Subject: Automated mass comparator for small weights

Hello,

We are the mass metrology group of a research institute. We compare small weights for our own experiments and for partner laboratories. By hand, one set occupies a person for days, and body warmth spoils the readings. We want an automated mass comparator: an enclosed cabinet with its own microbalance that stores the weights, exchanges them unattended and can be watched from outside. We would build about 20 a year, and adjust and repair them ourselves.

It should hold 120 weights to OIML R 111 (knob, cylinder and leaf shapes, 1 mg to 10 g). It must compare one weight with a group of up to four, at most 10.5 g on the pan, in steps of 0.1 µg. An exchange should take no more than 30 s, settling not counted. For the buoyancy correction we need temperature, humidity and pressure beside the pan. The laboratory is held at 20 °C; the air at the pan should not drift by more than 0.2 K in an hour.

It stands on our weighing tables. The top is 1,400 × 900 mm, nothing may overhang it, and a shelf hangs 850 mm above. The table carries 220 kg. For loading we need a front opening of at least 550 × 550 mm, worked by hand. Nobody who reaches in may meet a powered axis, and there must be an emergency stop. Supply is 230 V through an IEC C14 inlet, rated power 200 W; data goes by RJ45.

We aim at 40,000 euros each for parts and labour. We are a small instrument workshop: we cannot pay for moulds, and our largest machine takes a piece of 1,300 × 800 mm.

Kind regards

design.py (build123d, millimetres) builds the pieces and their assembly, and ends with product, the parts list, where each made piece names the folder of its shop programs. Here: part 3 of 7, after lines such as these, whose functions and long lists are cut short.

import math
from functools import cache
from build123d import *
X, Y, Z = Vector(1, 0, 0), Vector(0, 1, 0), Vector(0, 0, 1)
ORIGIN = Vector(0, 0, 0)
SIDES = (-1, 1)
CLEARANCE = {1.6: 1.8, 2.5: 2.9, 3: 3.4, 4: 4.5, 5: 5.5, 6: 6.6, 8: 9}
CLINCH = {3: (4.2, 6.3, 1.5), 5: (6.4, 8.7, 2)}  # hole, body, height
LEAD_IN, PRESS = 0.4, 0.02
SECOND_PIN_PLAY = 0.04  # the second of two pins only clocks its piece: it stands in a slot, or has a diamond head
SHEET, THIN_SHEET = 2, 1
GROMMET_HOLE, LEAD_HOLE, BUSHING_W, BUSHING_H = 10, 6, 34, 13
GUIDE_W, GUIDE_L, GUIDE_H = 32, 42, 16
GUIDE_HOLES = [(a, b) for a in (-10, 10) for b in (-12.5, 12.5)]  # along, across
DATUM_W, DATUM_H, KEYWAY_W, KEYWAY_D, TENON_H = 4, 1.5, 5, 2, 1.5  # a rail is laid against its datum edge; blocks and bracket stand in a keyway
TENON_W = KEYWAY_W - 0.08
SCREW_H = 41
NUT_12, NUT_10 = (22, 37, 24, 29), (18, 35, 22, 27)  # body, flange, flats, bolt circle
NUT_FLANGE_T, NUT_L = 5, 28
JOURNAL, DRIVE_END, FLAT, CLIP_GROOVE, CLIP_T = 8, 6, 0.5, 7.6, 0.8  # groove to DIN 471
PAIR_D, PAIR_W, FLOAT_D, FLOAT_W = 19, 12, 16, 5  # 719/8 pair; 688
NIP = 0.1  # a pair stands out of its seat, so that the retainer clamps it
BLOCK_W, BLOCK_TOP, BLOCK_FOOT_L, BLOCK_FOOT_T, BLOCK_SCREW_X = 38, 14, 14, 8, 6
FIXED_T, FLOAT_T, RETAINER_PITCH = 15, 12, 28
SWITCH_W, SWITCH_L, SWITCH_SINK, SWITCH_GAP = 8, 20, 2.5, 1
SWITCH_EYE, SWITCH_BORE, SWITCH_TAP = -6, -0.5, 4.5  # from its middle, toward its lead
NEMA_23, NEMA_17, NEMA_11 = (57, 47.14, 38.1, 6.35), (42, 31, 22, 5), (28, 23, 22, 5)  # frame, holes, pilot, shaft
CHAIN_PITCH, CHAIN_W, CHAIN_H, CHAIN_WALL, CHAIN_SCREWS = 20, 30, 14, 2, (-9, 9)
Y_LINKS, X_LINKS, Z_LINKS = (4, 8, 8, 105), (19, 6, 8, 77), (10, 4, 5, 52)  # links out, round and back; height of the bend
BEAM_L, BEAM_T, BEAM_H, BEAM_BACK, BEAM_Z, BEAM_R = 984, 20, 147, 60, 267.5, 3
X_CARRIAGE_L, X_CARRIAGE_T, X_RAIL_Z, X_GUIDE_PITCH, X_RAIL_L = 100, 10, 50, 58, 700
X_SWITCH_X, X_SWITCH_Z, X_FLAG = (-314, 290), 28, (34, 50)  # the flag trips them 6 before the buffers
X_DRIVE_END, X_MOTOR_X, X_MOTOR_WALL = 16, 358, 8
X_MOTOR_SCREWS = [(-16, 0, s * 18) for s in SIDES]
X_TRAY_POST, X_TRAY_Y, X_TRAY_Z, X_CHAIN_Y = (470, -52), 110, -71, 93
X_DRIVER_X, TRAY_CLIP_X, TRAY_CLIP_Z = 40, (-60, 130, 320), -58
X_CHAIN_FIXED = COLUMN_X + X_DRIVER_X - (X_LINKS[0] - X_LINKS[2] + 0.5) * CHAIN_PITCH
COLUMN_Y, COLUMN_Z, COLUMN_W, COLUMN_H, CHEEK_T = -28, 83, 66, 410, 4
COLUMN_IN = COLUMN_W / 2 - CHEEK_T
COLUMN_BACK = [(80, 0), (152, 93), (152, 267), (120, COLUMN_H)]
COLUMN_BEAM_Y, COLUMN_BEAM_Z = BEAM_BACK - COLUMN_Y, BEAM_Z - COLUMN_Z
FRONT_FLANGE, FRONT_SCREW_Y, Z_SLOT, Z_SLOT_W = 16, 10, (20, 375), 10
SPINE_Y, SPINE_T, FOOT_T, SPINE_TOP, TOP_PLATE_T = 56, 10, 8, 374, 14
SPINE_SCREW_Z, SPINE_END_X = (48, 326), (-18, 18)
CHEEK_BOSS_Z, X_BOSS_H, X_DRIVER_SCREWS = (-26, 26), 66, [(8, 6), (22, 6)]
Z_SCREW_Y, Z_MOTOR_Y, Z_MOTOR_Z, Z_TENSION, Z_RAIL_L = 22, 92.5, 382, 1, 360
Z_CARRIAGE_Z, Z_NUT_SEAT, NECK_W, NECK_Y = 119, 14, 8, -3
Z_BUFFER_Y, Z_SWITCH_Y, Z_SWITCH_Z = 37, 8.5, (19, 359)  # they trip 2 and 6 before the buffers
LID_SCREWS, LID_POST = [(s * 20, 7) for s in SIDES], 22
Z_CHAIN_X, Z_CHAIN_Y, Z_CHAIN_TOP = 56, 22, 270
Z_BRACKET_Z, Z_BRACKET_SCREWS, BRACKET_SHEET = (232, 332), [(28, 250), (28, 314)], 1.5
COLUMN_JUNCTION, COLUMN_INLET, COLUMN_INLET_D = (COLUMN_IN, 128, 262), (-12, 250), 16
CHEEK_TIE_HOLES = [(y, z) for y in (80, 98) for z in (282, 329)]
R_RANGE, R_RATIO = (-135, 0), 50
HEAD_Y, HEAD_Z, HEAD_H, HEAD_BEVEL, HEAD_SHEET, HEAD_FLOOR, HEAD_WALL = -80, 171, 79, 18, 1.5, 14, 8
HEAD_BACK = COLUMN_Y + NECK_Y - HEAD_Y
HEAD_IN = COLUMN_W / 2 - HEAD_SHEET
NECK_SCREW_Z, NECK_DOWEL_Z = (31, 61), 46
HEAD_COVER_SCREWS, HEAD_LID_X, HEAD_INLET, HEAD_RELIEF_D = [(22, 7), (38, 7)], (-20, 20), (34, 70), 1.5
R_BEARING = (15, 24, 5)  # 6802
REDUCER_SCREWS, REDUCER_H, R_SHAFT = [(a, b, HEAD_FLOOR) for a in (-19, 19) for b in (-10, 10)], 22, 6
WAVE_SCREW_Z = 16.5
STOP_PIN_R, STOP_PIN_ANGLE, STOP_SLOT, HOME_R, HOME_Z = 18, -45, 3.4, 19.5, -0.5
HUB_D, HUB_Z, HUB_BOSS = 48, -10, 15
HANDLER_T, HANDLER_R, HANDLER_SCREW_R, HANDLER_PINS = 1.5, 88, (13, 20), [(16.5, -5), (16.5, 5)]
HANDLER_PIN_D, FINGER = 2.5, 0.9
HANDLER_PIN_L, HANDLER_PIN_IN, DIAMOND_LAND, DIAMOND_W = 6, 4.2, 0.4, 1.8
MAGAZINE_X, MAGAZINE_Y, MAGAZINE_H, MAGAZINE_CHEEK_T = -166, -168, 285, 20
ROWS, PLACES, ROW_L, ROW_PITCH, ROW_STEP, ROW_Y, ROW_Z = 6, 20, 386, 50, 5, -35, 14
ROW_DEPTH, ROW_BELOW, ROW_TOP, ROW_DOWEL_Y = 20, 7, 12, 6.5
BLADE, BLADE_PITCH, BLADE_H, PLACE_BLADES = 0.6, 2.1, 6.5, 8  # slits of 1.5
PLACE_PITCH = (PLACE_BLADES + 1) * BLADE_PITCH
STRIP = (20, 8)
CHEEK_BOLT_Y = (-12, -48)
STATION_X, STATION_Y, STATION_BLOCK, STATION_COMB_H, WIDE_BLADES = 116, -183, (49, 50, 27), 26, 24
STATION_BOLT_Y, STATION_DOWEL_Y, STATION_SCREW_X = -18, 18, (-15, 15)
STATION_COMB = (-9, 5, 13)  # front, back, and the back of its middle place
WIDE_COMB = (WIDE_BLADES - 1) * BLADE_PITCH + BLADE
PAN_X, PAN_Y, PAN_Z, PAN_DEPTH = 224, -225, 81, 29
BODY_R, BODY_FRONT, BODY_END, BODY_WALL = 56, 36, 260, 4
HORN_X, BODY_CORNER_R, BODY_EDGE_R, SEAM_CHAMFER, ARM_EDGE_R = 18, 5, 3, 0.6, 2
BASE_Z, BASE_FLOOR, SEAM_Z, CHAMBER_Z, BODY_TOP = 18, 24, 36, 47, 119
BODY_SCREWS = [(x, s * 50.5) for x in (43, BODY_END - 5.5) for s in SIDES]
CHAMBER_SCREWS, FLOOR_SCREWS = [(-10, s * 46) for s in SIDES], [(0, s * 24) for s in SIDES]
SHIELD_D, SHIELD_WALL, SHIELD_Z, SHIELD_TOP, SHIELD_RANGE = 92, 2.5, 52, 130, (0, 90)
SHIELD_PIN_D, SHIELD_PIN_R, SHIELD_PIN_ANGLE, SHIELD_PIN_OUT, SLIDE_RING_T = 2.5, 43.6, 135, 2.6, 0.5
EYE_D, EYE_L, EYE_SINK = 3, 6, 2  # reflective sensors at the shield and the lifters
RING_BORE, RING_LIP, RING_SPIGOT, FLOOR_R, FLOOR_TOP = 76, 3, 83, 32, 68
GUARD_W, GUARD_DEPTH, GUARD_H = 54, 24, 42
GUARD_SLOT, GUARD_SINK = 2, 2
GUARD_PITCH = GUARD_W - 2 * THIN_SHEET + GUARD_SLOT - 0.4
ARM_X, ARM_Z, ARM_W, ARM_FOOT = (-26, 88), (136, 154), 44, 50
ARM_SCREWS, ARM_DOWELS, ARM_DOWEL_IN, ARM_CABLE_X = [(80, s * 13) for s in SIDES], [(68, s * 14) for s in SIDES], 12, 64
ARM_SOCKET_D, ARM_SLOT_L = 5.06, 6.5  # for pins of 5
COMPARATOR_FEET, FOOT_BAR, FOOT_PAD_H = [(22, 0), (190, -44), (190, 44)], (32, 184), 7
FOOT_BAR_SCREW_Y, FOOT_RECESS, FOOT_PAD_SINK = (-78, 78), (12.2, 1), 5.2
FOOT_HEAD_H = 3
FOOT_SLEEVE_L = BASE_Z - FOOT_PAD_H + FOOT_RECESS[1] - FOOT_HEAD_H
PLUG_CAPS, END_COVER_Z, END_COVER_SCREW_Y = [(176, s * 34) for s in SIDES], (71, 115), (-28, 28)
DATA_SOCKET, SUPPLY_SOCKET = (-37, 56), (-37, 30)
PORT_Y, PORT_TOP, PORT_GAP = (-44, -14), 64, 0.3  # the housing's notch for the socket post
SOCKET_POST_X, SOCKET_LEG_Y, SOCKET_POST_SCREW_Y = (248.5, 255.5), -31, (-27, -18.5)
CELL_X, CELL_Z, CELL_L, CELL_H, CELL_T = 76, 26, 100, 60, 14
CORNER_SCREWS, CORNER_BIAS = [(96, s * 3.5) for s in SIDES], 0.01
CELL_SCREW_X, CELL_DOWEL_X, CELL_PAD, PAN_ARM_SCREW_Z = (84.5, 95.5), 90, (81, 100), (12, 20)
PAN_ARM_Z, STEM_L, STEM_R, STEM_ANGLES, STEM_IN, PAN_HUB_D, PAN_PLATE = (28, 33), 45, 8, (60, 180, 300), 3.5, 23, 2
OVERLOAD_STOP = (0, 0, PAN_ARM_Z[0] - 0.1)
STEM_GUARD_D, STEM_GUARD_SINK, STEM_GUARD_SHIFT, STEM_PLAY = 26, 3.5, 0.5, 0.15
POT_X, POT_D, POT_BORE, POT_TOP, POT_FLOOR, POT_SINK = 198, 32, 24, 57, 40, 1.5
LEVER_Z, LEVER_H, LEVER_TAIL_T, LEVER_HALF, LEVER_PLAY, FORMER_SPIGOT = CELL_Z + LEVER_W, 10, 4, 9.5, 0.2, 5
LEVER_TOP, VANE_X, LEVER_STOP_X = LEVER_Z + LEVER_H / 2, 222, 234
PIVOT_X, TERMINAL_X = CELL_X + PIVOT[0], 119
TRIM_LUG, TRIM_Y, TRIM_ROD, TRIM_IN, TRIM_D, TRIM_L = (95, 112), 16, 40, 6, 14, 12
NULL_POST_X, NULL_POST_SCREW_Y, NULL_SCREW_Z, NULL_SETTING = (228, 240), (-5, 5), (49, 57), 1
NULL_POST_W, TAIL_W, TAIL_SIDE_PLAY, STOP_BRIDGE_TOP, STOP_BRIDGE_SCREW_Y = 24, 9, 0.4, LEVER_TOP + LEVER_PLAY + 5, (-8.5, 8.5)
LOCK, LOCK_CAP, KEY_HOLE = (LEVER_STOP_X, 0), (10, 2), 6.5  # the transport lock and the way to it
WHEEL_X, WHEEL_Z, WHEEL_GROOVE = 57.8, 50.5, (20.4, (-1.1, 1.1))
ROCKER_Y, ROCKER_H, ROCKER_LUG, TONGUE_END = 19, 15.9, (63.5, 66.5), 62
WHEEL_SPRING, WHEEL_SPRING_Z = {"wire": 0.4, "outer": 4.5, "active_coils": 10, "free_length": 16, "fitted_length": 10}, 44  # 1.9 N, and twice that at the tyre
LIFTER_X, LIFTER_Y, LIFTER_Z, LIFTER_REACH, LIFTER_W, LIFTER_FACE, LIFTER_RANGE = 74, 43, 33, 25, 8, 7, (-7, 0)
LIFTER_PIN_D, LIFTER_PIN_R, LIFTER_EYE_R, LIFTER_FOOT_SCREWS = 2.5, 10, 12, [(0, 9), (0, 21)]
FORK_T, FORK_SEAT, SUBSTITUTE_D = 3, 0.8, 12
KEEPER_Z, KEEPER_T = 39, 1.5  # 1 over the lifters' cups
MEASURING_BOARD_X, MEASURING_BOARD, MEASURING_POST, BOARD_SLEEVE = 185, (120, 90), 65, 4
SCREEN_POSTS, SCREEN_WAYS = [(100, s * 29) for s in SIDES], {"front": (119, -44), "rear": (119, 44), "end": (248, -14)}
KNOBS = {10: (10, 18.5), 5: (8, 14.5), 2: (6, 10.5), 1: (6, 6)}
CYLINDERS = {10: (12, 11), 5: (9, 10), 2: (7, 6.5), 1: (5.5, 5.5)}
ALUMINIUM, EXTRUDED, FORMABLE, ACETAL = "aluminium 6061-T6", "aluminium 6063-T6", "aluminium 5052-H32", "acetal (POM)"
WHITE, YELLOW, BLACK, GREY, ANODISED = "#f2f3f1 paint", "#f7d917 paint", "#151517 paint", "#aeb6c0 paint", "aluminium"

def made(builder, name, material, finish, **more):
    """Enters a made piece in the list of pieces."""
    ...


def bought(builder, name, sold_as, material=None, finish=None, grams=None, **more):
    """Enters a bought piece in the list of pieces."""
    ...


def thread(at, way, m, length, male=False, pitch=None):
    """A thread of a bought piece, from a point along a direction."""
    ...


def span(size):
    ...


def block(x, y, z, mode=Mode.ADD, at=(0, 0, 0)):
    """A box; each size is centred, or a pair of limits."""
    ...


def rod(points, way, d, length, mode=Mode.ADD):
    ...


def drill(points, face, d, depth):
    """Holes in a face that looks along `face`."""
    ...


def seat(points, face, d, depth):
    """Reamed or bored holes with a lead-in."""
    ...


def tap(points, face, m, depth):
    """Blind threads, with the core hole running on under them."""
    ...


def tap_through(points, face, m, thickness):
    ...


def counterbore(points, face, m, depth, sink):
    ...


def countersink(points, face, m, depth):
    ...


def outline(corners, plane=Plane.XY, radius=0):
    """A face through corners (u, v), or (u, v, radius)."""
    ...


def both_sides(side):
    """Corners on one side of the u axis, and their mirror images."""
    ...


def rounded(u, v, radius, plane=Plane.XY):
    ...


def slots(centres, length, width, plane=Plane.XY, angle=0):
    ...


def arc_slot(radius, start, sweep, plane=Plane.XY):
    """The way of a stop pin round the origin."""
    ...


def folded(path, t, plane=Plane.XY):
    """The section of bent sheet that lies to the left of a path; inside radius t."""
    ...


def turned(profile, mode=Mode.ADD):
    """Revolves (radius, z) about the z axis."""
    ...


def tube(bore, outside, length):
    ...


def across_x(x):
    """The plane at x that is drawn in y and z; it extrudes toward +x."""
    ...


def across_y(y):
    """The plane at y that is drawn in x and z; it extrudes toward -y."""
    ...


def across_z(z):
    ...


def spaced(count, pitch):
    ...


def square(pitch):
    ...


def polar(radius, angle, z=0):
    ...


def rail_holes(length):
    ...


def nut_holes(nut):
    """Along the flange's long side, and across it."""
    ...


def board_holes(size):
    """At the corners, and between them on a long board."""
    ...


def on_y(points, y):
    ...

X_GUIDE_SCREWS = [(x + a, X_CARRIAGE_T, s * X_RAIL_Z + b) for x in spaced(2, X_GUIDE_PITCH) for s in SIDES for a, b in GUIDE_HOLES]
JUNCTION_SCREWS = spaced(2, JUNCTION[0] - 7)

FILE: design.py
@cache
def make_x_carriage():
    """From the middle of its face on the guide blocks"""
    axis, back = SCREW_H - GUIDE_H, COLUMN_BACK[1][0] - BRACKET_SHEET - COLUMN_BEAM_Y - GUIDE_H
    with BuildPart() as carriage:
        extrude(rounded(X_CARRIAGE_L, 2 * X_RAIL_Z + GUIDE_W + 4, 4, across_y(X_CARRIAGE_T)), X_CARRIAGE_T)
        block(2 * COLUMN_IN, (X_CARRIAGE_T, back), X_BOSS_H)
        block(X_FLAG, (SWITCH_W + SWITCH_GAP - GUIDE_H, 0), SWITCH_W, at=(0, 0, X_SWITCH_Z))
        drill([(COLUMN_IN, axis, 0)], X, 14, 2 * COLUMN_IN)
        seat([(COLUMN_IN, axis, 0)], X, NUT_12[0], NUT_L - 4)
        tap([(COLUMN_IN, axis + b, a) for a, b in nut_holes(NUT_12)], X, 3, 7)
        counterbore(X_GUIDE_SCREWS, Y, 3, X_CARRIAGE_T, 3.5)
        for s in SIDES:
            tap([(s * COLUMN_IN, axis - 2, z) for z in CHEEK_BOSS_Z], X * s, 4, 9.5)
        tap(on_y(X_DRIVER_SCREWS, back), Y, 3, 6.5)
    return made(carriage, "X carriage", ALUMINIUM, ANODISED)


@cache
def make_x_motor_bracket():
    """From the foot of the motor's face"""
    top, w = SCREW_H + NEMA_23[0] / 2, NEMA_23[0] + 3
    with BuildPart() as bracket:
        extrude(outline([(0, 0), (0, top), (-X_MOTOR_WALL, top), (-X_MOTOR_WALL, BLOCK_FOOT_T), (-24, BLOCK_FOOT_T), (-24, 0)], across_z(-w / 2)), w)
        block((-24, 0), (-TENON_H, 0), TENON_W)
        seat([(0, SCREW_H, 0)], X, NEMA_23[2], X_MOTOR_WALL)
        tap_through([(0, SCREW_H + a, b) for a, b in square(NEMA_23[1])], X, 4, X_MOTOR_WALL)
        drill(X_MOTOR_SCREWS, -Y, CLEARANCE[4], BLOCK_FOOT_T)
    return made(bracket, "X motor bracket", ALUMINIUM, ANODISED)


X_CHAIN_Z = X_TRAY_Z + SHEET + CHAIN_H / 2
X_CHAIN_TOP = X_CHAIN_Z + X_LINKS[3]


@cache
def make_chain_tray():
    """In the beam's frame"""
    with BuildPart() as tray:
        half = X_TRAY_POST[0] + 10
        extrude(folded([(X_CHAIN_Y - 16, X_TRAY_Z), (X_TRAY_Y + SHEET, X_TRAY_Z), (X_TRAY_Y + SHEET, X_TRAY_Z + 28)], SHEET, across_x(-half)), 2 * half)
        drill([(s * X_TRAY_POST[0], X_TRAY_Y, X_TRAY_POST[1]) for s in SIDES], -Y, CLEARANCE[5], SHEET)
        drill([(X_CHAIN_FIXED + CHAIN_PITCH / 2, X_CHAIN_Y + y, X_TRAY_Z) for y in CHAIN_SCREWS], -Z, CLINCH[3][0], SHEET)
    return made(tray, "Chain tray", FORMABLE, WHITE)


@cache
def make_chain_driver():
    """Takes the X chain along; from the column's back at the beam's middle"""
    y, low = X_CHAIN_Y + COLUMN_BEAM_Y - COLUMN_BACK[1][0], X_CHAIN_TOP + CHAIN_H / 2
    with BuildPart() as driver:
        extrude(folded([(y + 16, low + BRACKET_SHEET), (0, low + BRACKET_SHEET), (0, 0)], BRACKET_SHEET, across_x(2)), X_DRIVER_X + 10)
        drill(on_y(X_DRIVER_SCREWS, 0), -Y, CLEARANCE[3], BRACKET_SHEET)
        drill([(X_DRIVER_X, y + k, low) for k in CHAIN_SCREWS], -Z, CLINCH[3][0], BRACKET_SHEET)
    return made(driver, "Chain driver", FORMABLE, BLACK)


# ---------------------------------------------------------------- column and Z axis, in the column's frame

SPINE_MID = SPINE_Y + SPINE_T / 2
CHEEK_SCREWS = [(SPINE_MID, z) for z in SPINE_SCREW_Z] + [(COLUMN_BEAM_Y + SCREW_H - 2, COLUMN_BEAM_Z + z) for z in CHEEK_BOSS_Z]
FRONT_SCREW_Z = (FOOT_T / 2, SPINE_TOP + 5)
Z_RAIL_Z = (FOOT_T + SPINE_TOP) / 2
Z_GUIDE_SCREWS = [(b, z + a) for z in spaced(2, GUIDE_L) for a, b in GUIDE_HOLES]

@cache
def make_column_cheek(side):
    """From its inner face; the beam passes through its window."""
    y, z, face = COLUMN_BEAM_Y, COLUMN_BEAM_Z, side * CHEEK_T
    front, back, lobe, h = y - BEAM_T - 2, y + GUIDE_H + X_CARRIAGE_T + 2, y + SCREW_H + 14, BEAM_H / 2 + 3
    window = [(front, z - h), (back, z - h), (back, z - 20), (lobe, z - 20), (lobe, z + 20), (back, z + 20), (back, z + h), (front, z + h)]
    with BuildPart() as cheek:
        extrude(outline([(FRONT_FLANGE + 0.3, 0), *COLUMN_BACK, (FRONT_FLANGE + 0.3, COLUMN_H)], across_x(0)), face)
        extrude(outline(window, across_x(0), 2), face, mode=Mode.SUBTRACT)
        countersink([(face, *p) for p in CHEEK_SCREWS], X * side, 4, CHEEK_T)
        if side > 0:
            tap_through([(face, *p) for p in Z_BRACKET_SCREWS] + [(face, COLUMN_JUNCTION[1], COLUMN_JUNCTION[2] + k) for k in JUNCTION_SCREWS], X, 3, CHEEK_T)
            extrude(slots([COLUMN_JUNCTION[1:]], 26, 9, across_x(0), 90), CHEEK_T, mode=Mode.SUBTRACT)  # the Z chain's leads plug in here
        else:
            drill([(face, *p) for p in CHEEK_TIE_HOLES], -X, 2.5, CHEEK_T)
    return made(cheek, "Left column cheek" if side < 0 else "Right column cheek", ALUMINIUM, WHITE)


@cache
def make_spine():
    """Carries the Z rail"""
    with BuildPart() as spine:
        block(2 * COLUMN_IN, (SPINE_Y, SPINE_Y + SPINE_T), (FOOT_T, SPINE_TOP))
        tap_through([(0, SPINE_Y, Z_RAIL_Z + z) for z in rail_holes(Z_RAIL_L)], -Y, 3, SPINE_T)
        for s in SIDES:
            tap([(s * COLUMN_IN, SPINE_MID, z) for z in SPINE_SCREW_Z], X * s, 4, 10)
            tap([(x, SPINE_MID, SPINE_TOP if s > 0 else FOOT_T) for x in SPINE_END_X], Z * s, 4, 10)
        extrude(rounded((-COLUMN_IN - 5, 7 - COLUMN_IN), (270, 300), 3.5, across_y(SPINE_Y + SPINE_T)), SPINE_T, mode=Mode.SUBTRACT)  # way for the switches' leads
    return made(spine, "Spine", ALUMINIUM, ANODISED)


def column_plate(z, thickness, back):
    """Fits between the front cover's flanges and between the cheeks."""
    wide, step = COLUMN_W / 2 - SHEET, FRONT_FLANGE - 3.5
    side = [(wide, SHEET, SHEET + 0.5), (wide, step), (COLUMN_IN, step + 2, 4.5), (COLUMN_IN, back)]
    extrude(outline(side + [(-c[0], *c[1:]) for c in reversed(side)], across_z(z)), thickness)


@cache
def make_column_foot():
    """Holds the Z screw's floating bearing"""
    with BuildPart() as foot:
        column_plate(0, FOOT_T, COLUMN_BACK[0][0] - 3)
        seat([(0, Z_SCREW_Y, FOOT_T)], Z, FLOAT_D, FOOT_T - 1.5)
        drill([(0, Z_SCREW_Y, FOOT_T)], Z, 14, FOOT_T)
        countersink([(x, SPINE_MID, 0) for x in SPINE_END_X], -Z, 4, FOOT_T)
        for s in SIDES:
            tap([(s * (COLUMN_W / 2 - SHEET), FRONT_SCREW_Y, FRONT_SCREW_Z[0])], X * s, 3, 5)
    return made(foot, "Column foot", ALUMINIUM, ANODISED)


@cache
def make_column_top():
    """Holds the Z screw's bearing pair, and the motor in slots that tighten the belt"""
    top = SPINE_TOP + TOP_PLATE_T
    with BuildPart() as plate:
        column_plate(SPINE_TOP, TOP_PLATE_T, Z_MOTOR_Y + 22)
        block(COLUMN_W, (SPINE_Y + SPINE_T + 2, COLUMN_BACK[1][0]), (SPINE_TOP, Z_MOTOR_Z), Mode.SUBTRACT)
        seat([(0, Z_SCREW_Y, top)], Z, PAIR_D, PAIR_W - NIP)
        drill([(0, Z_SCREW_Y, top)], Z, 14, TOP_PLATE_T)
        for centres, d in (([(0, Z_MOTOR_Y)], NEMA_17[2] + 0.1), ([(a, Z_MOTOR_Y + b) for a, b in square(NEMA_17[1])], CLEARANCE[3])):
            extrude(slots(centres, d + 2 * Z_TENSION, d, across_z(Z_MOTOR_Z), 90), top - Z_MOTOR_Z, mode=Mode.SUBTRACT)
        tap([(x, Z_SCREW_Y, top) for x in spaced(2, RETAINER_PITCH)] + [(x, y, top) for x, y in LID_SCREWS], Z, 3, 7)
        counterbore([(x, SPINE_MID, top) for x in SPINE_END_X], Z, 4, TOP_PLATE_T, 5)
        for s in SIDES:
            tap([(s * (COLUMN_W / 2 - SHEET), FRONT_SCREW_Y, FRONT_SCREW_Z[1])], X * s, 3, 5)
    return made(plate, "Column top", ALUMINIUM, ANODISED)


Z_NECK_SCREWS = [(0, NECK_Y, HEAD_Z - COLUMN_Z - Z_CARRIAGE_Z + z) for z in NECK_SCREW_Z]
Z_NECK_DOWEL = (0, NECK_Y, HEAD_Z - COLUMN_Z - Z_CARRIAGE_Z + NECK_DOWEL_Z)


@cache
def make_z_carriage():
    """From its middle height. A back plate on the guide blocks, a seat for the nut, a front wall that trips the switches, and the neck"""
    back, w = SPINE_Y - GUIDE_H, COLUMN_W - 2 * (SHEET + SWITCH_W + SWITCH_GAP)
    with BuildPart() as carriage:
        block(w, (4, back), 2 * GUIDE_L)
        for s in SIDES:
            block(w, (10, back - 6), (s * Z_NUT_SEAT / 2, s * GUIDE_L), Mode.SUBTRACT)
        block(NECK_W, (NECK_Y, 4), (-27, GUIDE_L - 1))
        seat([(0, Z_SCREW_Y, Z_NUT_SEAT / 2)], Z, NUT_10[0], Z_NUT_SEAT)
        tap([(a, Z_SCREW_Y + b, Z_NUT_SEAT / 2) for a, b in nut_holes(NUT_10)], Z, 3, 7)
        counterbore(on_y(Z_GUIDE_SCREWS, 4), -Y, 3, back - 4, back - 4 - 2.5)
        tap_through(Z_NECK_SCREWS, -Y, 4, Z_SCREW_Y - NECK_Y)
        seat([Z_NECK_DOWEL], -Y, 3 - PRESS, 6)
    return made(carriage, "Z carriage", ALUMINIUM, ANODISED)


@cache
def make_column_front():
    half = COLUMN_W / 2
    with BuildPart() as cover:
        extrude(folded([(-half, FRONT_FLANGE), (-half, 0), (half, 0), (half, FRONT_FLANGE)], SHEET), COLUMN_H)
        extrude(slots([(0, sum(Z_SLOT) / 2)], Z_SLOT[1] - Z_SLOT[0], Z_SLOT_W, across_y(SHEET), 90), SHEET, mode=Mode.SUBTRACT)
        for s in SIDES:
            drill([(s * half, FRONT_SCREW_Y, z) for z in FRONT_SCREW_Z], X * s, CLEARANCE[3], SHEET)
        drill([(-half, Z_SWITCH_Y, z - s * SWITCH_TAP) for s, z in zip(SIDES, Z_SWITCH_Z)], -X, CLEARANCE[3], SHEET)
    return made(cover, "Column front", FORMABLE, WHITE)


@cache
def make_column_back():
    """Closes the column between its cheeks"""
    half, z = COLUMN_IN - 0.3, COLUMN_BEAM_Z
    (y0, z0), (y1, z1) = COLUMN_BACK[:2]
    start = (y0 + (y1 - y0) * 0.02, z0 + (z1 - z0) * 0.02)
    with BuildPart() as cover:
        extrude(folded([start, *COLUMN_BACK[1:3], (COLUMN_BACK[3][0], COLUMN_H - 0.5)], BRACKET_SHEET, across_x(-half)), 2 * half)
        drill([(x, y1, z + k) for x, k in X_DRIVER_SCREWS], Y, CLEARANCE[3], BRACKET_SHEET)
        drill(on_y([COLUMN_INLET], y1), Y, COLUMN_INLET_D, BRACKET_SHEET)  # for the X chain's leads
    return made(cover, "Column back", FORMABLE, WHITE)


@cache
def make_column_lid():
    half = COLUMN_W / 2
    with BuildPart() as lid:
        extrude(outline([(-half, 0, 2 * SHEET), (half, 0, 2 * SHEET), (half, COLUMN_BACK[3][0], 1), (-half, COLUMN_BACK[3][0], 1)]), SHEET)
        drill([(x, y, SHEET) for x, y in LID_SCREWS], Z, CLEARANCE[3], SHEET)
    return made(lid, "Column lid", FORMABLE, WHITE)


@cache
def make_fixed_chain_bracket():
    face, side, (low, top) = Z_CHAIN_Y - CHAIN_H / 2 - BRACKET_SHEET, COLUMN_W / 2, Z_BRACKET_Z
    with BuildPart() as bracket:
        extrude(folded([(side, 36), (side, face), (Z_CHAIN_X + 18, face)], BRACKET_SHEET, across_z(low)), top - low)
        drill([(side, y, z) for y, z in Z_BRACKET_SCREWS], -X, CLEARANCE[3], BRACKET_SHEET)
        drill([(Z_CHAIN_X + x, face, Z_CHAIN_TOP - CHAIN_PITCH / 2) for x in CHAIN_SCREWS], -Y, CLINCH[3][0], BRACKET_SHEET)
    return made(bracket, "Fixed chain bracket", FORMABLE, BLACK)


# ---------------------------------------------------------------- head and R axis, in the head's frame

HEAD_CHAIN_Y = COLUMN_Y + Z_CHAIN_Y - Z_LINKS[3] - HEAD_Y
HEAD_CHAIN_Z = COLUMN_Z + Z_CHAIN_TOP - (Z_LINKS[0] - Z_LINKS[2] + 1) * CHAIN_PITCH - HEAD_Z


def head_plan(inset):
    """The head's outline from its left rear corner round the front."""
    half = COLUMN_W / 2 - inset
    short = COLUMN_W / 2 - HEAD_BEVEL - inset * math.tan(math.pi / 8)
    return [(-half, HEAD_BACK), (-half, -short), (-short, -half), (short, -half), (half, -short), (half, HEAD_BACK)]


@cache
def make_head_base():
    """Seats the hub's bearings and the reducer; the arc slot below takes the hub's stop pin."""
    bore, outside, width = R_BEARING
    top, wall = HEAD_H - HEAD_SHEET, HEAD_BACK - HEAD_WALL
    plan = head_plan(HEAD_SHEET)
    with BuildPart() as base:
        extrude(outline([plan[0], *((*c, 2) for c in plan[1:-1]), plan[-1]]), HEAD_FLOOR)
        block(2 * HEAD_IN, (wall, HEAD_BACK), (HEAD_FLOOR, top))
        seat([(0, 0, HEAD_FLOOR)], Z, outside, HEAD_FLOOR - 2)
        drill([ORIGIN], -Z, outside - 3, HEAD_FLOOR)
        extrude(arc_slot(STOP_PIN_R, STOP_PIN_ANGLE + R_RANGE[0] - 1, R_RANGE[1] - R_RANGE[0] + 2), 3.5, mode=Mode.SUBTRACT)
        tap(REDUCER_SCREWS, Z, 3, 7)
        tap_through([(0, HOME_R, 0)], -Z, 5, HEAD_FLOOR)  # M5 x 0.5
        drill([(0, wall, z) for z in NECK_SCREW_Z], -Y, CLEARANCE[4], HEAD_WALL)
        seat([(0, HEAD_BACK, NECK_DOWEL_Z)], Y, 3, HEAD_WALL)
        tap([(x, HEAD_BACK - HEAD_WALL / 2, top) for x in HEAD_LID_X], Z, 3, 7)
        for s in SIDES:
            tap([(s * HEAD_IN, y, z) for y, z in HEAD_COVER_SCREWS], X * s, 3, 6)
    return made(base, "Head base", ALUMINIUM, BLACK)


@cache
def make_head_cover():
    top = HEAD_H - HEAD_SHEET
    with BuildPart() as cover:
        extrude(folded(head_plan(0), HEAD_SHEET, across_z(1.5)), top - 1.5)
        for s in SIDES:
            drill([(s * COLUMN_W / 2, y, z) for y, z in HEAD_COVER_SCREWS], X * s, CLEARANCE[3], HEAD_SHEET)
        drill([(COLUMN_W / 2, *HEAD_INLET)], X, GROMMET_HOLE, HEAD_SHEET)  # for the leads
    return made(cover, "Head cover", FORMABLE, WHITE)


@cache
def make_head_lid():
    plan = head_plan(0)
    with BuildPart() as lid:
        extrude(outline([plan[0], *((*c, 2 * HEAD_SHEET) for c in plan[1:-1]), plan[-1]]), HEAD_SHEET)
        drill([(x, HEAD_BACK - HEAD_WALL / 2, 0) for x in HEAD_LID_X], -Z, CLEARANCE[3], HEAD_SHEET)
        drill([(x, y + 3 * HEAD_SHEET, 0) for x, y in plan[2:4]], -Z, HEAD_RELIEF_D, HEAD_SHEET)  # a relief hole at each front corner
    return made(lid, "Head lid", FORMABLE, WHITE)


@cache
def make_moving_chain_bracket():
    face, side, edge = HEAD_CHAIN_Y - CHAIN_H / 2 - BRACKET_SHEET, COLUMN_W / 2, Z_CHAIN_X + 17
    plate = [(side + 6, 50), (edge, 50), (edge, 55), (edge - 3, 58), (edge - 3, HEAD_H, 2), (side + 6, HEAD_H, 2)]
    with BuildPart() as bracket:
        extrude(folded([(side, 44), (side, face), (edge, face)], BRACKET_SHEET, across_z(-6)), 56)
        extrude(outline(plate, across_y(face + BRACKET_SHEET)), BRACKET_SHEET)
        drill([(side, y, z) for y, z in HEAD_COVER_SCREWS], -X, CLEARANCE[3], BRACKET_SHEET)
        drill([(Z_CHAIN_X + x, face, HEAD_CHAIN_Z + CHAIN_PITCH / 2) for x in CHAIN_SCREWS], -Y, CLINCH[3][0], BRACKET_SHEET)
    return made(bracket, "Moving chain bracket", FORMABLE, BLACK)


REDUCER = f"strain wave reducer size 8, {R_RATIO}:1, 0.9 Nm"


@cache
def make_reducer_case():
    """From its lower face; its pilot holds the hub's bearings down"""
    outside = R_BEARING[1]
    with BuildPart() as case:
        extrude(rounded(46, 31, 3), 4)
        rod([ORIGIN], Z, 27, REDUCER_H)
        extrude(rounded(NEMA_11[0], NEMA_11[0], 2, across_z(REDUCER_H)), -3)
        turned([(outside / 2 - 1.4, 0), (outside / 2 - 1.4, -2), (outside / 2 - 0.02, -2), (outside / 2 - 0.02, 0)])
        drill([(0, 0, REDUCER_H)], Z, NEMA_11[2], REDUCER_H - 2)
        drill([ORIGIN], -Z, R_SHAFT + 0.1, 2)
        drill([(x, y, 4) for x, y, _ in REDUCER_SCREWS], Z, CLEARANCE[3], 4)
        drill([(x, y, REDUCER_H) for x, y in square(NEMA_11[1])], Z, CLEARANCE[2.5], 3)
        drill([(x, y, 4) for x, y in square(NEMA_11[1])], Z, 5, 4)
        drill([(0, 14, WAVE_SCREW_Z)], Y, 4, 14)  # lets the key through
    return bought(case, "Reducer case", REDUCER, "aluminium", ANODISED, 45)


@cache
def make_flexspline():
    tip = HUB_Z - HUB_BOSS + 1 - HEAD_FLOOR
    with BuildPart() as spline:
        turned([(0, tip), (R_SHAFT / 2, tip), (R_SHAFT / 2, 2.1), (10.9, 2.1), (10.9, 14), (10.1, 14), (10.1, 5), (0, 5)])
        block((R_SHAFT / 2 - FLAT, R_SHAFT), R_SHAFT, (tip, tip + 14), Mode.SUBTRACT)
    return bought(spline, "Flexspline", REDUCER, "steel", "steel", 20)


@cache
def make_wave_generator():
    bore, hub = NEMA_11[3] / 2 + 0.01, 6.5
    with BuildPart() as wave:
        turned([(bore, 9), (10, 9), (10, 14), (hub, 14), (hub, 20), (bore, 20)])
        drill([(0, hub, WAVE_SCREW_Z)], Y, 3, hub)
    return bought(wave, "Wave generator", REDUCER, "steel", "steel", 12, threads=[thread((0, hub, WAVE_SCREW_Z), -Y, 3, hub - bore)])


@cache
def make_home_switch():
    with BuildPart() as switch:
        rod([ORIGIN], Z, 5, 24)
    return bought(switch, "Home switch", "inductive switch M5, factor 1, range 1.5, PNP, 24 V 10 mA", "stainless steel", "stainless steel", 4, threads=[thread(ORIGIN, Z, 5, 20, True, 0.5)])


HANDLER_ANGLES = (-90, 0)
HUB_SET_SCREW = (8, 0, HUB_Z - HUB_BOSS / 2)


def on_handlers(points, z):
    return [Vector(x, y, z).rotate(Axis.Z, angle) for angle in HANDLER_ANGLES for x, y in points]


@cache
def make_hub():
    bore, _, width = R_BEARING
    low, neck = HUB_Z - HUB_BOSS, 2 + 2 * width
    with BuildPart() as hub:
        turned([(0, low), (HUB_SET_SCREW[0], low), (HUB_SET_SCREW[0], HUB_Z), (HUB_D / 2, HUB_Z), (HUB_D / 2, -1), (8.9, -1), (8.9, 2), (bore / 2, 2),
                (bore / 2, neck - LEAD_IN), (bore / 2 - LEAD_IN, neck), (0, neck)])
        seat([(0, 0, neck)], Z, R_SHAFT, neck - low)
        tap_through([HUB_SET_SCREW], X, 4, HUB_SET_SCREW[0])
        tap_through(on_handlers([(r, 0) for r in HANDLER_SCREW_R], HUB_Z), -Z, 3, -1 - HUB_Z)
        seat(on_handlers(HANDLER_PINS, HUB_Z), -Z, HANDLER_PIN_D - PRESS, 4.8)
        seat([polar(STOP_PIN_R, STOP_PIN_ANGLE, -1)], Z, 3 - PRESS, 6.3)
        drill([(0, HOME_R, -1)], Z, 6, -1 - HUB_Z)  # home flag
    return made(hub, "Hub", ALUMINIUM, ANODISED)


@cache
def make_diamond_pin():
    """Pressed in with its two lands along the handler, so that the distance to the round pin may be off by 0.1 either way"""
    r = (HANDLER_PIN_D - SECOND_PIN_PLAY) / 2
    with BuildPart() as pin:
        rod([ORIGIN], Z, HANDLER_PIN_D, HANDLER_PIN_IN)
        rod([ORIGIN], Z, 2 * r, HANDLER_PIN_L)
        ends = pin.edges().filter_by(GeomType.CIRCLE).group_by(Axis.Z)
        chamfer(ends[0] + ends[-1], HANDLER_PIN_D / 10)
        for s in SIDES:
            flanks = [(-r, DIAMOND_LAND / 2), (0, DIAMOND_W / 2), (r, DIAMOND_LAND / 2), (2 * r, 2 * r), (-2 * r, 2 * r)]
            extrude(outline([(x, s * y) for x, y in flanks], across_z(HANDLER_PIN_IN)), HANDLER_PIN_L, mode=Mode.SUBTRACT)
    return bought(pin, "Diamond pin", f"straight locating pin {HANDLER_PIN_D} m6 x {HANDLER_PIN_L}, diamond head {2 * r:g}", "stainless steel", "stainless steel")


@cache
def make_handler(name, fingers, reach):
    """A fork along +x from the R axis; its fingers pass between the combs' blades."""
    half, root, tip = ((fingers - 1) * BLADE_PITCH + FINGER) / 2, HANDLER_R - reach, HANDLER_R + reach
    side = [(9, 8), (26, 8), (34, 5.5), (root - 12, 5.5), (root - 4, half), (tip, half)]
    with BuildPart() as handler:
        extrude(outline(side + [(x, -y) for x, y in reversed(side)]), -HANDLER_T)
        for y in spaced(fingers - 1, BLADE_PITCH):
            block((root, tip), [y + k for k in span(BLADE_PITCH - FINGER)], (-HANDLER_T, 0), Mode.SUBTRACT)
        drill([(r, 0, 0) for r in HANDLER_SCREW_R], Z, CLEARANCE[3], HANDLER_T)
        drill([(x, y, 0) for x, y in HANDLER_PINS], Z, HANDLER_PIN_D, HANDLER_T)
    return made(handler, name, "stainless steel 316", "stainless steel")


def make_single_handler():
    return make_handler("Single handler", 7, 15.5)


def make_multi_handler():
    return make_handler("Multi handler", 13, 18)


# ---------------------------------------------------------------- magazine, station and weights

ROW_AT = [(ROW_Y + k * ROW_STEP, ROW_Z + k * ROW_PITCH) for k in range(ROWS)]


def blades(positions, depth, top):
    with Locations(*((x, sum(span(depth)) / 2, top) for x in positions)):
        Box(BLADE, span(depth)[1] - span(depth)[0], BLADE_H, align=(Align.CENTER, Align.CENTER, Align.MAX))


@cache
def make_magazine_cheek(side):
    """From the rear lower edge of its inner face."""
    face = side * MAGAZINE_CHEEK_T
    with BuildPart() as cheek:
        extrude(outline([(0, 0), (0, MAGAZINE_H), (-34, MAGAZINE_H), (-61, 0)], across_x(0)), face)
        counterbore([(face, y, z) for y, z in ROW_AT], X * side, 4, MAGAZINE_CHEEK_T, 4.5)
        seat([(0, y + ROW_DOWEL_Y, z) for y, z in ROW_AT], X * -side, 3, 5.5)
        tap([(face / 2, y, 0) for y in CHEEK_BOLT_Y], -Z, 6, 14)
        seat([(face / 2, sum(CHEEK_BOLT_Y) / 2, 0)], -Z, 5 - PRESS * (side > 0), 9.5)
    return made(cheek, "Left magazine cheek" if side < 0 else "Right magazine cheek", ALUMINIUM, WHITE)


@cache
def make_comb_row():
    """From the middle of its screws' axis; twenty places of eight blades."""
    with BuildPart() as row:
        block(ROW_L, ROW_DEPTH, (-ROW_BELOW, ROW_TOP - BLADE_H))
        blades([x + k for x in spaced(PLACES, PLACE_PITCH) for k in spaced(PLACE_BLADES, BLADE_PITCH)], ROW_DEPTH, ROW_TOP)
        for s in SIDES:
            tap([(s * ROW_L / 2, 0, 0)], X * s, 4, 11)
            seat([(s * ROW_L / 2, ROW_DOWEL_Y, 0)], X * s, 3 - PRESS, 5.3)
    return made(row, "Comb row", ALUMINIUM, "#8b8985 aluminium")


@cache
def make_number_strip():
    with BuildPart() as strip:
        block(ROW_L - 1, (-STRIP[0], 0), (2 - STRIP[1], 2))
    return made(strip, "Number strip", EXTRUDED, YELLOW)


@cache
def make_station_block():
    w, d, h = STATION_BLOCK
    with BuildPart() as part:
        block(w, d, (0, h))
        counterbore([(0, STATION_BOLT_Y, h)], Z, 4, h, 4.5)
        counterbore([(x, 0, 0) for x in STATION_SCREW_X], -Z, 3, h, h - 10)
        seat([(0, STATION_DOWEL_Y, 0)], -Z, 5, 9.5)
    return made(part, "Station block", ALUMINIUM, ANODISED)


@cache
def make_station_comb():
    """Where up to four weights are set together; its middle place reaches further back."""
    middle, (front, back, tail) = (PLACE_BLADES - 1) * BLADE_PITCH + BLADE, STATION_COMB
    side = [(WIDE_COMB / 2, front), (WIDE_COMB / 2, back), (middle / 2, back, 4.5), (middle / 2, tail)]
    with BuildPart() as comb:
        extrude(outline(side + [(-c[0], *c[1:]) for c in reversed(side)]), STATION_COMB_H)
        for x in spaced(WIDE_BLADES - 1, BLADE_PITCH):
            block(BLADE_PITCH - BLADE, (front, tail), (-BLADE_H, 0), Mode.SUBTRACT, at=(x, 0, STATION_COMB_H))
        tap([(x, 0, 0) for x in STATION_SCREW_X], -Z, 3, 7.5)
    return made(comb, "Station comb", ALUMINIUM, ANODISED)


@cache
def make_knob_weight(grams):
    d, h = KNOBS[grams]
    r, body = d / 2, h - 0.45 * d
    with BuildPart() as weight:
        turned([(0, 0), (r, 0), (r, body, 0.1 * r), (0.55 * r, body, 0.2 * r), (0.55 * r, h - 0.4 * r, 0.1 * r), (0.9 * r, h - 0.4 * r, 0.15 * r), (0.9 * r, h, 0.15 * r), (0, h)])
    return bought(weight, f"Knob weight {grams} g", f"OIML R 111 knob weight {grams} g", "stainless steel", "chrome", grams, prop=True)


@cache
def make_cylinder_weight(grams):
    with BuildPart() as weight:
        rod([ORIGIN], Z, *CYLINDERS[grams])
        fillet(weight.edges().filter_by(GeomType.CIRCLE), 0.4)
    return bought(weight, f"Cylinder weight {grams} g", f"OIML R 111 cylinder weight {grams} g", "stainless steel", "chrome", grams, prop=True)


@cache
def make_leaf_weight():
    with BuildPart() as weight:
        extrude(folded([(-4.5, 0), (4, 0), (5.5, 3)], 0.3, across_y(3.5)), 7)
    return bought(weight, "Leaf weight", "OIML R 111 leaf weight 200 mg", "stainless steel", "chrome", 0.2, prop=True)


# ---------------------------------------------------------------- comparator, in its own frame

def at_z(points, z):
    return [(x, y, z) for x, y in points]


def body_plan(end, z, radius):
    """The round nose and the straight sides, back to x = end."""
    with BuildSketch(across_z(z)) as plan:
        Circle(BODY_R)
        Rectangle(2 * BODY_R, 2 * BODY_R, align=(Align.MAX, Align.CENTER), mode=Mode.INTERSECT)
        add(outline([(0, -BODY_R), (end, -BODY_R, radius), (end, BODY_R, radius), (0, BODY_R)]))
    return plan.sketch


def housing_plan():
    return rounded((BODY_FRONT, BODY_END), 2 * BODY_R, BODY_CORNER_R, across_z(SEAM_Z))


LIFTER_SCREWS = [(LIFTER_X + LIFTER_FACE + along, s * LIFTER_Y) for s in SIDES for _, along in LIFTER_FOOT_SCREWS]
LIFTER_EYES = [(LIFTER_X, s * (LIFTER_Y - LIFTER_EYE_R)) for s in SIDES]
LIFTER_PIN = (Z * LIFTER_PIN_R).rotate(Axis.Y, -sum(LIFTER_RANGE) / 2)
SLOT_SHORT = math.degrees((STOP_SLOT - SHIELD_PIN_D) / 2 / SHIELD_PIN_R)
SHIELD_EYES = [tuple(polar(SHIELD_PIN_R, SHIELD_PIN_ANGLE + angle))[:2] for angle in (SHIELD_RANGE[1] - SLOT_SHORT, SLOT_SHORT)]
STEMS = [tuple(polar(STEM_R, angle))[:2] for angle in STEM_ANGLES]
MEASURING_POSTS = [(MEASURING_BOARD_X + x, y) for x, y in board_holes(MEASURING_BOARD)]
NULL_POST_SCREWS = [(LEVER_STOP_X, y) for y in NULL_POST_SCREW_Y]
STOP_BRIDGE_SCREWS = [(LEVER_STOP_X, y) for y in STOP_BRIDGE_SCREW_Y]
SOCKET_POST_SCREWS = [(sum(SOCKET_POST_X) / 2, y) for y in SOCKET_POST_SCREW_Y]
CORNER_TRIMS = [(CELL_X + u, y) for u, y in CORNER_SCREWS]
ZERO_RODS, TILT_RODS = [(TRIM_LUG[0], s * TRIM_Y, LEVER_Z) for s in SIDES], [(PIVOT_X, s * TRIM_Y, LEVER_TOP - LEVER_H) for s in SIDES]
ARM_SET_SCREW = (ARM_DOWELS[1][0], ARM_W / 2, ARM_Z[0] - ARM_DOWEL_IN / 2)
ROOM = BODY_R - BODY_WALL


@cache
def make_comparator_base():
    """The cell's groove and dowel and the magnet pot's seat are cut in one set-up; they centre the coil in its gap."""
    side = [(-16, 16), (60, 16), (60, ROOM, 12), (BODY_END - BODY_WALL, ROOM, 12)]
    floor, pad = BASE_FLOOR - BASE_Z, [CELL_X + x for x in CELL_PAD]
    with BuildPart() as base:
        extrude(body_plan(BODY_END, BASE_Z, BODY_CORNER_R), SEAM_Z - BASE_Z)
        chamfer(base.faces().sort_by(Axis.Z)[-1].edges(), SEAM_CHAMFER)
        extrude(outline(both_sides(side), across_z(BASE_FLOOR), 6), SEAM_Z - BASE_FLOOR, mode=Mode.SUBTRACT)
        extrude(rounded((-37, -4), 74, 6, across_z(SEAM_Z)), -7, mode=Mode.SUBTRACT)  # for the shield sensors' leads
        block(pad, CELL_T + 8, (BASE_FLOOR, CELL_Z + 2))  # pad under the cell's fixed end
        block(pad, CELL_T + 0.04, (CELL_Z, CELL_Z + 2), Mode.SUBTRACT)
        seat([(CELL_X + CELL_DOWEL_X, 0, CELL_Z)], Z, 2.5 - PRESS, 3.6)
        seat([(POT_X, 0, BASE_FLOOR)], Z, POT_D, POT_SINK)
        drill(at_z(LIFTER_EYES, BASE_FLOOR), Z, EYE_D + 0.1, EYE_SINK)
        counterbore(at_z(BODY_SCREWS + CHAMBER_SCREWS, BASE_Z), -Z, 3, SEAM_Z - BASE_Z, 4)
        countersink(at_z([(CELL_X + x, 0) for x in CELL_SCREW_X] + LIFTER_SCREWS + NULL_POST_SCREWS + SOCKET_POST_SCREWS, BASE_Z), -Z, 3, CELL_Z - BASE_Z)
        countersink([(POT_X, 0, BASE_Z)], -Z, 4, floor)
        tap_through(at_z(COMPARATOR_FEET, BASE_Z), -Z, 5, floor)
        tap_through([(*OVERLOAD_STOP[:2], BASE_Z)], -Z, 4, floor)
        tap_through(at_z(MEASURING_POSTS + SCREEN_POSTS, BASE_Z), -Z, 3, floor)
        tap_through([(BODY_END, *SUPPLY_SOCKET)], X, 8, BODY_WALL + 2)  # M8 x 1
    return made(base, "Comparator base", ALUMINIUM, WHITE)

@cache
def make_chamber_plate():
    """The ends of its arc slot stop the shield; a sensor under each end sees the stop pin there.
    Two bare keepers reach over the substitution weights, and shut them in their lifted cups when the balance is shipped or turned over."""
    t, edge = CHAMBER_Z - SEAM_Z, BODY_FRONT - 0.5
    tip, (inner, outer) = LIFTER_X + SUBSTITUTE_D / 2, [LIFTER_Y - LIFTER_REACH + y for y in span(SUBSTITUTE_D)]
    keeper = [(TONGUE_END - 1, outer), (tip, outer, 3), (tip, inner, 3), (TONGUE_END, inner, 4.5)]
    with BuildPart() as plate:
        extrude(body_plan(edge, SEAM_Z, 0), t)
        side = [(edge - 1, 32), (edge, 32), (edge, 24, 4.5), (TONGUE_END, 24, 1)]
        extrude(outline(both_sides(side), across_z(SEAM_Z)), t)  # carries the shield's drive
        extrude(outline(both_sides(keeper), across_z(KEEPER_Z)), KEEPER_T)
        drill(at_z(STEMS, CHAMBER_Z), Z, 6, t)
        drill(at_z(SHIELD_EYES, SEAM_Z), -Z, EYE_D + 0.1, t)
        extrude(arc_slot(SHIELD_PIN_R, SHIELD_PIN_ANGLE + SLOT_SHORT, SHIELD_RANGE[1] - 2 * SLOT_SHORT, across_z(CHAMBER_Z)), -3, mode=Mode.SUBTRACT)
        tap(at_z(CHAMBER_SCREWS, SEAM_Z), -Z, 3, 7)
        counterbore(at_z(FLOOR_SCREWS, SEAM_Z), -Z, 3, t, 4)
        tap([(WHEEL_X, -ROCKER_Y, CHAMBER_Z)], Z, 3, 7)
        tap([(TONGUE_END, ROCKER_Y, WHEEL_SPRING_Z)], X, 3, 8)
    return made(plate, "Chamber plate", ALUMINIUM, WHITE)


@cache
def make_comparator_housing():
    """Lifts straight off: both sockets stay on the base."""
    nose, inner = SHIELD_D / 2 + 1.5, SHIELD_D / 2 + 5
    with BuildPart() as housing:
        extrude(housing_plan(), BODY_TOP - SEAM_Z)
        chamfer(housing.faces().sort_by(Axis.Z)[0].edges(), SEAM_CHAMFER)
        fillet(housing.faces().sort_by(Axis.Z)[-1].edges(), BODY_EDGE_R)
        block((HORN_X, BODY_FRONT + 1), 2 * nose + 1, (CHAMBER_Z + 0.3, BODY_TOP - 4))  # horns round the shield
        drill([(0, 0, BODY_TOP)], Z, 2 * nose, BODY_TOP)
        extrude(rounded((inner, BODY_END - BODY_WALL), 2 * ROOM, 12, across_z(SEAM_Z)), BODY_TOP - BODY_WALL - SEAM_Z, mode=Mode.SUBTRACT)
        block((BODY_FRONT, inner + 1), 50, (SEAM_Z, CHAMBER_Z + 0.3), Mode.SUBTRACT)
        block((BODY_FRONT, inner + 1), 26, (SEAM_Z, WHEEL_Z + 8), Mode.SUBTRACT)  # for the friction wheel
        tap(at_z(BODY_SCREWS, SEAM_Z), -Z, 3, 7)
        drill(at_z(ARM_SCREWS, BODY_TOP), Z, CLEARANCE[4], BODY_WALL)
        drill(at_z(PLUG_CAPS + [(ARM_CABLE_X, 0)], BODY_TOP), Z, 8, BODY_WALL)
        drill([(*LOCK, BODY_TOP)], Z, KEY_HOLE, BODY_WALL)
        drill([(*LOCK, BODY_TOP)], Z, *LOCK_CAP)
        block((SOCKET_POST_X[0], BODY_END), PORT_Y, (SEAM_Z, PORT_TOP), Mode.SUBTRACT)
        drill([(BODY_END, y, sum(END_COVER_Z) / 2) for y in END_COVER_SCREW_Y], X, CLEARANCE[3], BODY_WALL)
    return made(housing, "Comparator housing", ALUMINIUM, WHITE)


@cache
def make_socket_post():
    """Holds the data socket on the base, and fills the notch in the housing's end"""
    front, back, low, top = PORT_Y[0] + PORT_GAP, PORT_Y[1] - PORT_GAP, SEAM_Z + PORT_GAP, PORT_TOP - PORT_GAP
    with BuildPart() as post:
        block((SOCKET_POST_X[0], BODY_END), (front, back), (low, top))
        extrude(outline([(front, top), (front, low), (SOCKET_LEG_Y, low, 2.5), (SOCKET_LEG_Y, BASE_FLOOR), (back, BASE_FLOOR), (back, top)], across_x(SOCKET_POST_X[0])), SOCKET_POST_X[1] - SOCKET_POST_X[0])
        tap_through([(BODY_END, *DATA_SOCKET)], X, 8, BODY_END - SOCKET_POST_X[0])  # M8 x 1
        tap(at_z(SOCKET_POST_SCREWS, BASE_FLOOR), -Z, 3, 9.5)
    return made(post, "Socket post", ALUMINIUM, WHITE)


@cache
def make_sensor_arm():
    """Plugs into its foot on two pins; once it is drawn off, shield, guard and pan lift out for cleaning."""
    (front, back), (low, top) = ARM_X, ARM_Z
    with BuildPart() as arm:
        extrude(outline([(front, -ARM_W / 2, 16), (back, -ARM_W / 2, 4), (back, ARM_W / 2, 4), (front, ARM_W / 2, 16)], across_z(low)), top - low)
        fillet(arm.faces().sort_by(Axis.Z)[-1].edges(), ARM_EDGE_R)
        extrude(slots([(ARM_CABLE_X / 2, 0)], ARM_CABLE_X + 7, 7, across_z(low)), 6, mode=Mode.SUBTRACT)  # for the probe's lead
        drill([(0, 0, low)], -Z, 12.1, 6)
        seat(at_z(ARM_DOWELS, low), -Z, 5 - PRESS, ARM_DOWEL_IN + 0.6)
    return made(arm, "Sensor arm", ALUMINIUM, WHITE)


@cache
def make_arm_foot():
    """One of the arm's pins slides into a round hole, where a set screw holds it; the other into a slot, so that their pitch is free."""
    h = ARM_Z[0] - BODY_TOP
    with BuildPart() as foot:
        extrude(rounded((ARM_FOOT, ARM_X[1]), ARM_W, 4, across_z(BODY_TOP)), h)
        tap(at_z(ARM_SCREWS, BODY_TOP), -Z, 4, 10)
        extrude(slots(ARM_DOWELS[:1], ARM_SLOT_L, ARM_SOCKET_D, across_z(ARM_Z[0]), 90), -ARM_DOWEL_IN - 1, mode=Mode.SUBTRACT)
        seat(at_z(ARM_DOWELS[1:], ARM_Z[0]), Z, ARM_SOCKET_D, h)
        tap_through([ARM_SET_SCREW], Y, 3, ARM_W / 2 - ARM_DOWELS[1][1])
        drill([(ARM_CABLE_X, 0, BODY_TOP)], -Z, 11, h)
    return made(foot, "Arm foot", ALUMINIUM, WHITE)


@cache
def make_climate_probe():
    with BuildPart() as probe:
        turned([(0, 6), (6, 6), (6, 0), (7, 0), (7, -2), (6, -2), (6, -8), (5, -10), (0, -10)])
    return bought(probe, "Climate probe", "temperature, humidity and pressure probe 12 mm, 3.3 V 1 mA", "stainless steel", "stainless steel", 5)


@cache
def make_end_cover():
    """Over the interface, from the housing's end."""
    h = END_COVER_Z[1] - END_COVER_Z[0]
    with BuildPart() as cover:
        extrude(rounded(90, h, 5), 20)
        fillet(cover.faces().sort_by(Axis.Z)[-1].edges(), BODY_EDGE_R)
        extrude(rounded(44, h - 8, 5), 16, mode=Mode.SUBTRACT)
        tap([(y, 0, 0) for y in END_COVER_SCREW_Y], -Z, 3, 7.5)
    return made(cover, "End cover", ALUMINIUM, WHITE)


@cache
def make_plug_cap():
    with BuildPart() as cap:
        barb, tip = -BODY_WALL - 0.05, -BODY_WALL - 2.5
        turned([(0, 0), (3.2, 0), (3.2, tip), (3.7, tip), (4.35, barb), (3.98, barb), (3.98, 0), (7.5, 0), (7.5, 1), (4, 3, 4), (0, 3)])
        for size in ((10, 1.5), (1.5, 10)):
            block(*size, (tip, 0), Mode.SUBTRACT)
    return bought(cap, "Plug cap", "snap-in blanking plug 8", "PA6", "black plastic")


@cache
def make_panel_socket():
    with BuildPart() as part:
        turned([(0, -6), (4, -6), (4, 0), (5.5, 0), (5.5, 14), (4, 14), (4, 20), (0, 20)])
    return bought(part, "Panel socket", "round panel socket M8, 30 V 2 A", "brass", "nickel", 8, threads=[thread(ORIGIN, -Z, 8, 6, True, 1), thread((0, 0, 14), Z, 8, 6, True, 1)])


@cache
def make_cable_plug(name, length):
    with BuildPart() as plug:
        turned([(4, 0), (5.5, 0), (5.5, 0.35 * length), (6.5, 0.4 * length), (6.5, length - 5), (3.5, length), (0, length), (0, 7), (4, 7)])
    return bought(plug, name, f"round cable plug M8, keyed, {length} long", "PA6", "black plastic", threads=[thread(ORIGIN, Z, 8, 7, pitch=1)])


@cache
def make_comparator_foot():
    with BuildPart() as foot:
        turned([(0, 0), (6, 0), (6, FOOT_HEAD_H), (2.5, FOOT_HEAD_H), (2.5, FOOT_HEAD_H + 16), (0, FOOT_HEAD_H + 16)])
    return bought(foot, "Comparator foot", "knurled levelling screw M5 x 16", "stainless steel", "stainless steel", threads=[thread((0, 0, FOOT_HEAD_H), Z, 5, 16, True)])


@cache
def make_foot_sleeve():
    """The front foot is drawn tight on it, so that its tip stays clear of the pan arm; the two rear feet level the balance"""
    with BuildPart() as sleeve:
        tube(5.3, 10, FOOT_SLEEVE_L)
    return bought(sleeve, "Foot sleeve", f"spacer sleeve 5.3 x 10 x {FOOT_SLEEVE_L}", "brass", "nickel")


@cache
def make_foot_bar():
    with BuildPart() as bar:
        extrude(rounded(*FOOT_BAR, 3), FOOT_PAD_H)
        drill([(0, y, FOOT_PAD_H) for _, y in COMPARATOR_FEET[1:]], Z, *FOOT_RECESS)
        counterbore([(0, y, FOOT_PAD_H) for y in FOOT_BAR_SCREW_Y], Z, 4, FOOT_PAD_H, 4.2)
    return made(bar, "Foot bar", ALUMINIUM, "#8b8985 aluminium")


@cache
def make_foot_pad():
    with BuildPart() as pad:
        rod([ORIGIN], Z, 16, FOOT_PAD_H)
        drill([(0, 0, FOOT_PAD_H)], Z, *FOOT_RECESS)
        counterbore([(0, 0, FOOT_PAD_H)], Z, 4, FOOT_PAD_H, FOOT_PAD_SINK)
    return made(pad, "Foot pad", "stainless steel 303", "stainless steel")


@cache
def make_chamber_floor():
    """Guides the shield's ring and holds it down; the pan guard stands in its two slots, and the stem guard lies in its recess."""
    lip, top = RING_LIP + 0.2, FLOOR_TOP - CHAMBER_Z
    with BuildPart() as floor:
        turned([(0, 0), (RING_BORE / 2 - 0.04, 0), (RING_BORE / 2 - 0.04, lip), (41, lip), (41, 7), (FLOOR_R, 7), (FLOOR_R, top), (0, top)])
        drill(at_z(STEMS, top), Z, 5, top)
        drill([(0, 0, top)], Z, STEM_GUARD_D + 2 * STEM_GUARD_SHIFT, STEM_GUARD_SINK)
        tap([(0, 0, top - STEM_GUARD_SINK)], Z, 4, 7.5)
        extrude(slots([(x, 0) for x in spaced(2, GUARD_PITCH)], GUARD_DEPTH + GUARD_SLOT, GUARD_SLOT, across_z(top), 90), -GUARD_SINK, mode=Mode.SUBTRACT)
        tap(at_z(FLOOR_SCREWS, 0), -Z, 3, 7)
    return made(floor, "Chamber floor", "stainless steel 303", "stainless steel")


@cache
def make_stem_guard():
    """The sideways overload stop, just under the pan. It is centred on the three stems with shim sleeves and then screwed tight"""
    rim = STEM_GUARD_D / 2 - STEM_R
    with BuildPart() as guard:
        extrude(outline([(*tuple(polar(STEM_R + 2 * rim, angle))[:2], rim) for angle in STEM_ANGLES]), SHEET)
        drill([ORIGIN], -Z, CLEARANCE[4] + 2 * STEM_GUARD_SHIFT, SHEET)
        drill(at_z(STEMS, 0), -Z, 3 + 2 * STEM_PLAY, SHEET)
    return made(guard, "Stem guard", "stainless steel 304", "stainless steel")


@cache
def make_slide_ring():
    with BuildPart() as ring:
        tube(RING_BORE, RING_SPIGOT, SLIDE_RING_T)
    return bought(ring, "Slide ring", f"PTFE thrust washer {RING_BORE} x {RING_SPIGOT} x {SLIDE_RING_T}", "PTFE", "white plastic")


@cache
def make_shield_ring():
    """The glass stands loose round its spigot; one pin is the stop below and the glass's key above."""
    r, top, spigot = SHIELD_D / 2, SHIELD_Z - CHAMBER_Z, SHIELD_D / 2 - SHIELD_WALL - 0.15
    with BuildPart() as ring:
        turned([(RING_BORE / 2, SLIDE_RING_T), (r, SLIDE_RING_T), (r, top), (spigot, top), (spigot, top + 2), (RING_SPIGOT / 2, top + 2), (RING_SPIGOT / 2, RING_LIP + 0.1), (RING_BORE / 2, RING_LIP + 0.1)])
        seat([polar(SHIELD_PIN_R, SHIELD_PIN_ANGLE, SLIDE_RING_T)], -Z, SHIELD_PIN_D - PRESS, top + 2)
    return made(ring, "Shield ring", "phosphor bronze", "nickel")


@cache
def make_shield():
    """Its window looks at the housing when shut, and at the robot after a quarter turn."""
    r = SHIELD_D / 2
    with BuildPart() as shield:
        turned([(r - SHIELD_WALL, SHIELD_Z), (r, SHIELD_Z), (r, SHIELD_TOP), (r - SHIELD_WALL, SHIELD_TOP)])
        extrude(rounded(36, (PAN_Z - 12, PAN_Z + 31), 4, across_x(0)), r, mode=Mode.SUBTRACT)
        extrude(slots([(0, SHIELD_Z)], 8, SHIELD_PIN_D + 0.2, Plane.YZ.rotated((0, 0, SHIELD_PIN_ANGLE)), 90), r, mode=Mode.SUBTRACT)  # for the key
    return bought(shield, "Shield", "coated glass cylinder 92 x 78 with a window and a notch", "glass", "clear")


@cache
def make_shield_lid():
    with BuildPart() as lid:
        turned([(8, 0), (SHIELD_D / 2 + 1, 0), (SHIELD_D / 2 + 1, 3), (8, 3)])
    return bought(lid, "Shield lid", "coated glass disc 94 x 3 with a hole", "glass", "clear")


@cache
def make_pan_guard():
    half, h = GUARD_W / 2, GUARD_H + GUARD_SINK
    with BuildPart() as guard:
        extrude(folded([(half, 0), (half, h), (-half, h), (-half, 0)], THIN_SHEET, across_y(GUARD_DEPTH / 2)), GUARD_DEPTH)
    return made(guard, "Pan guard", "stainless steel 304", "chrome")
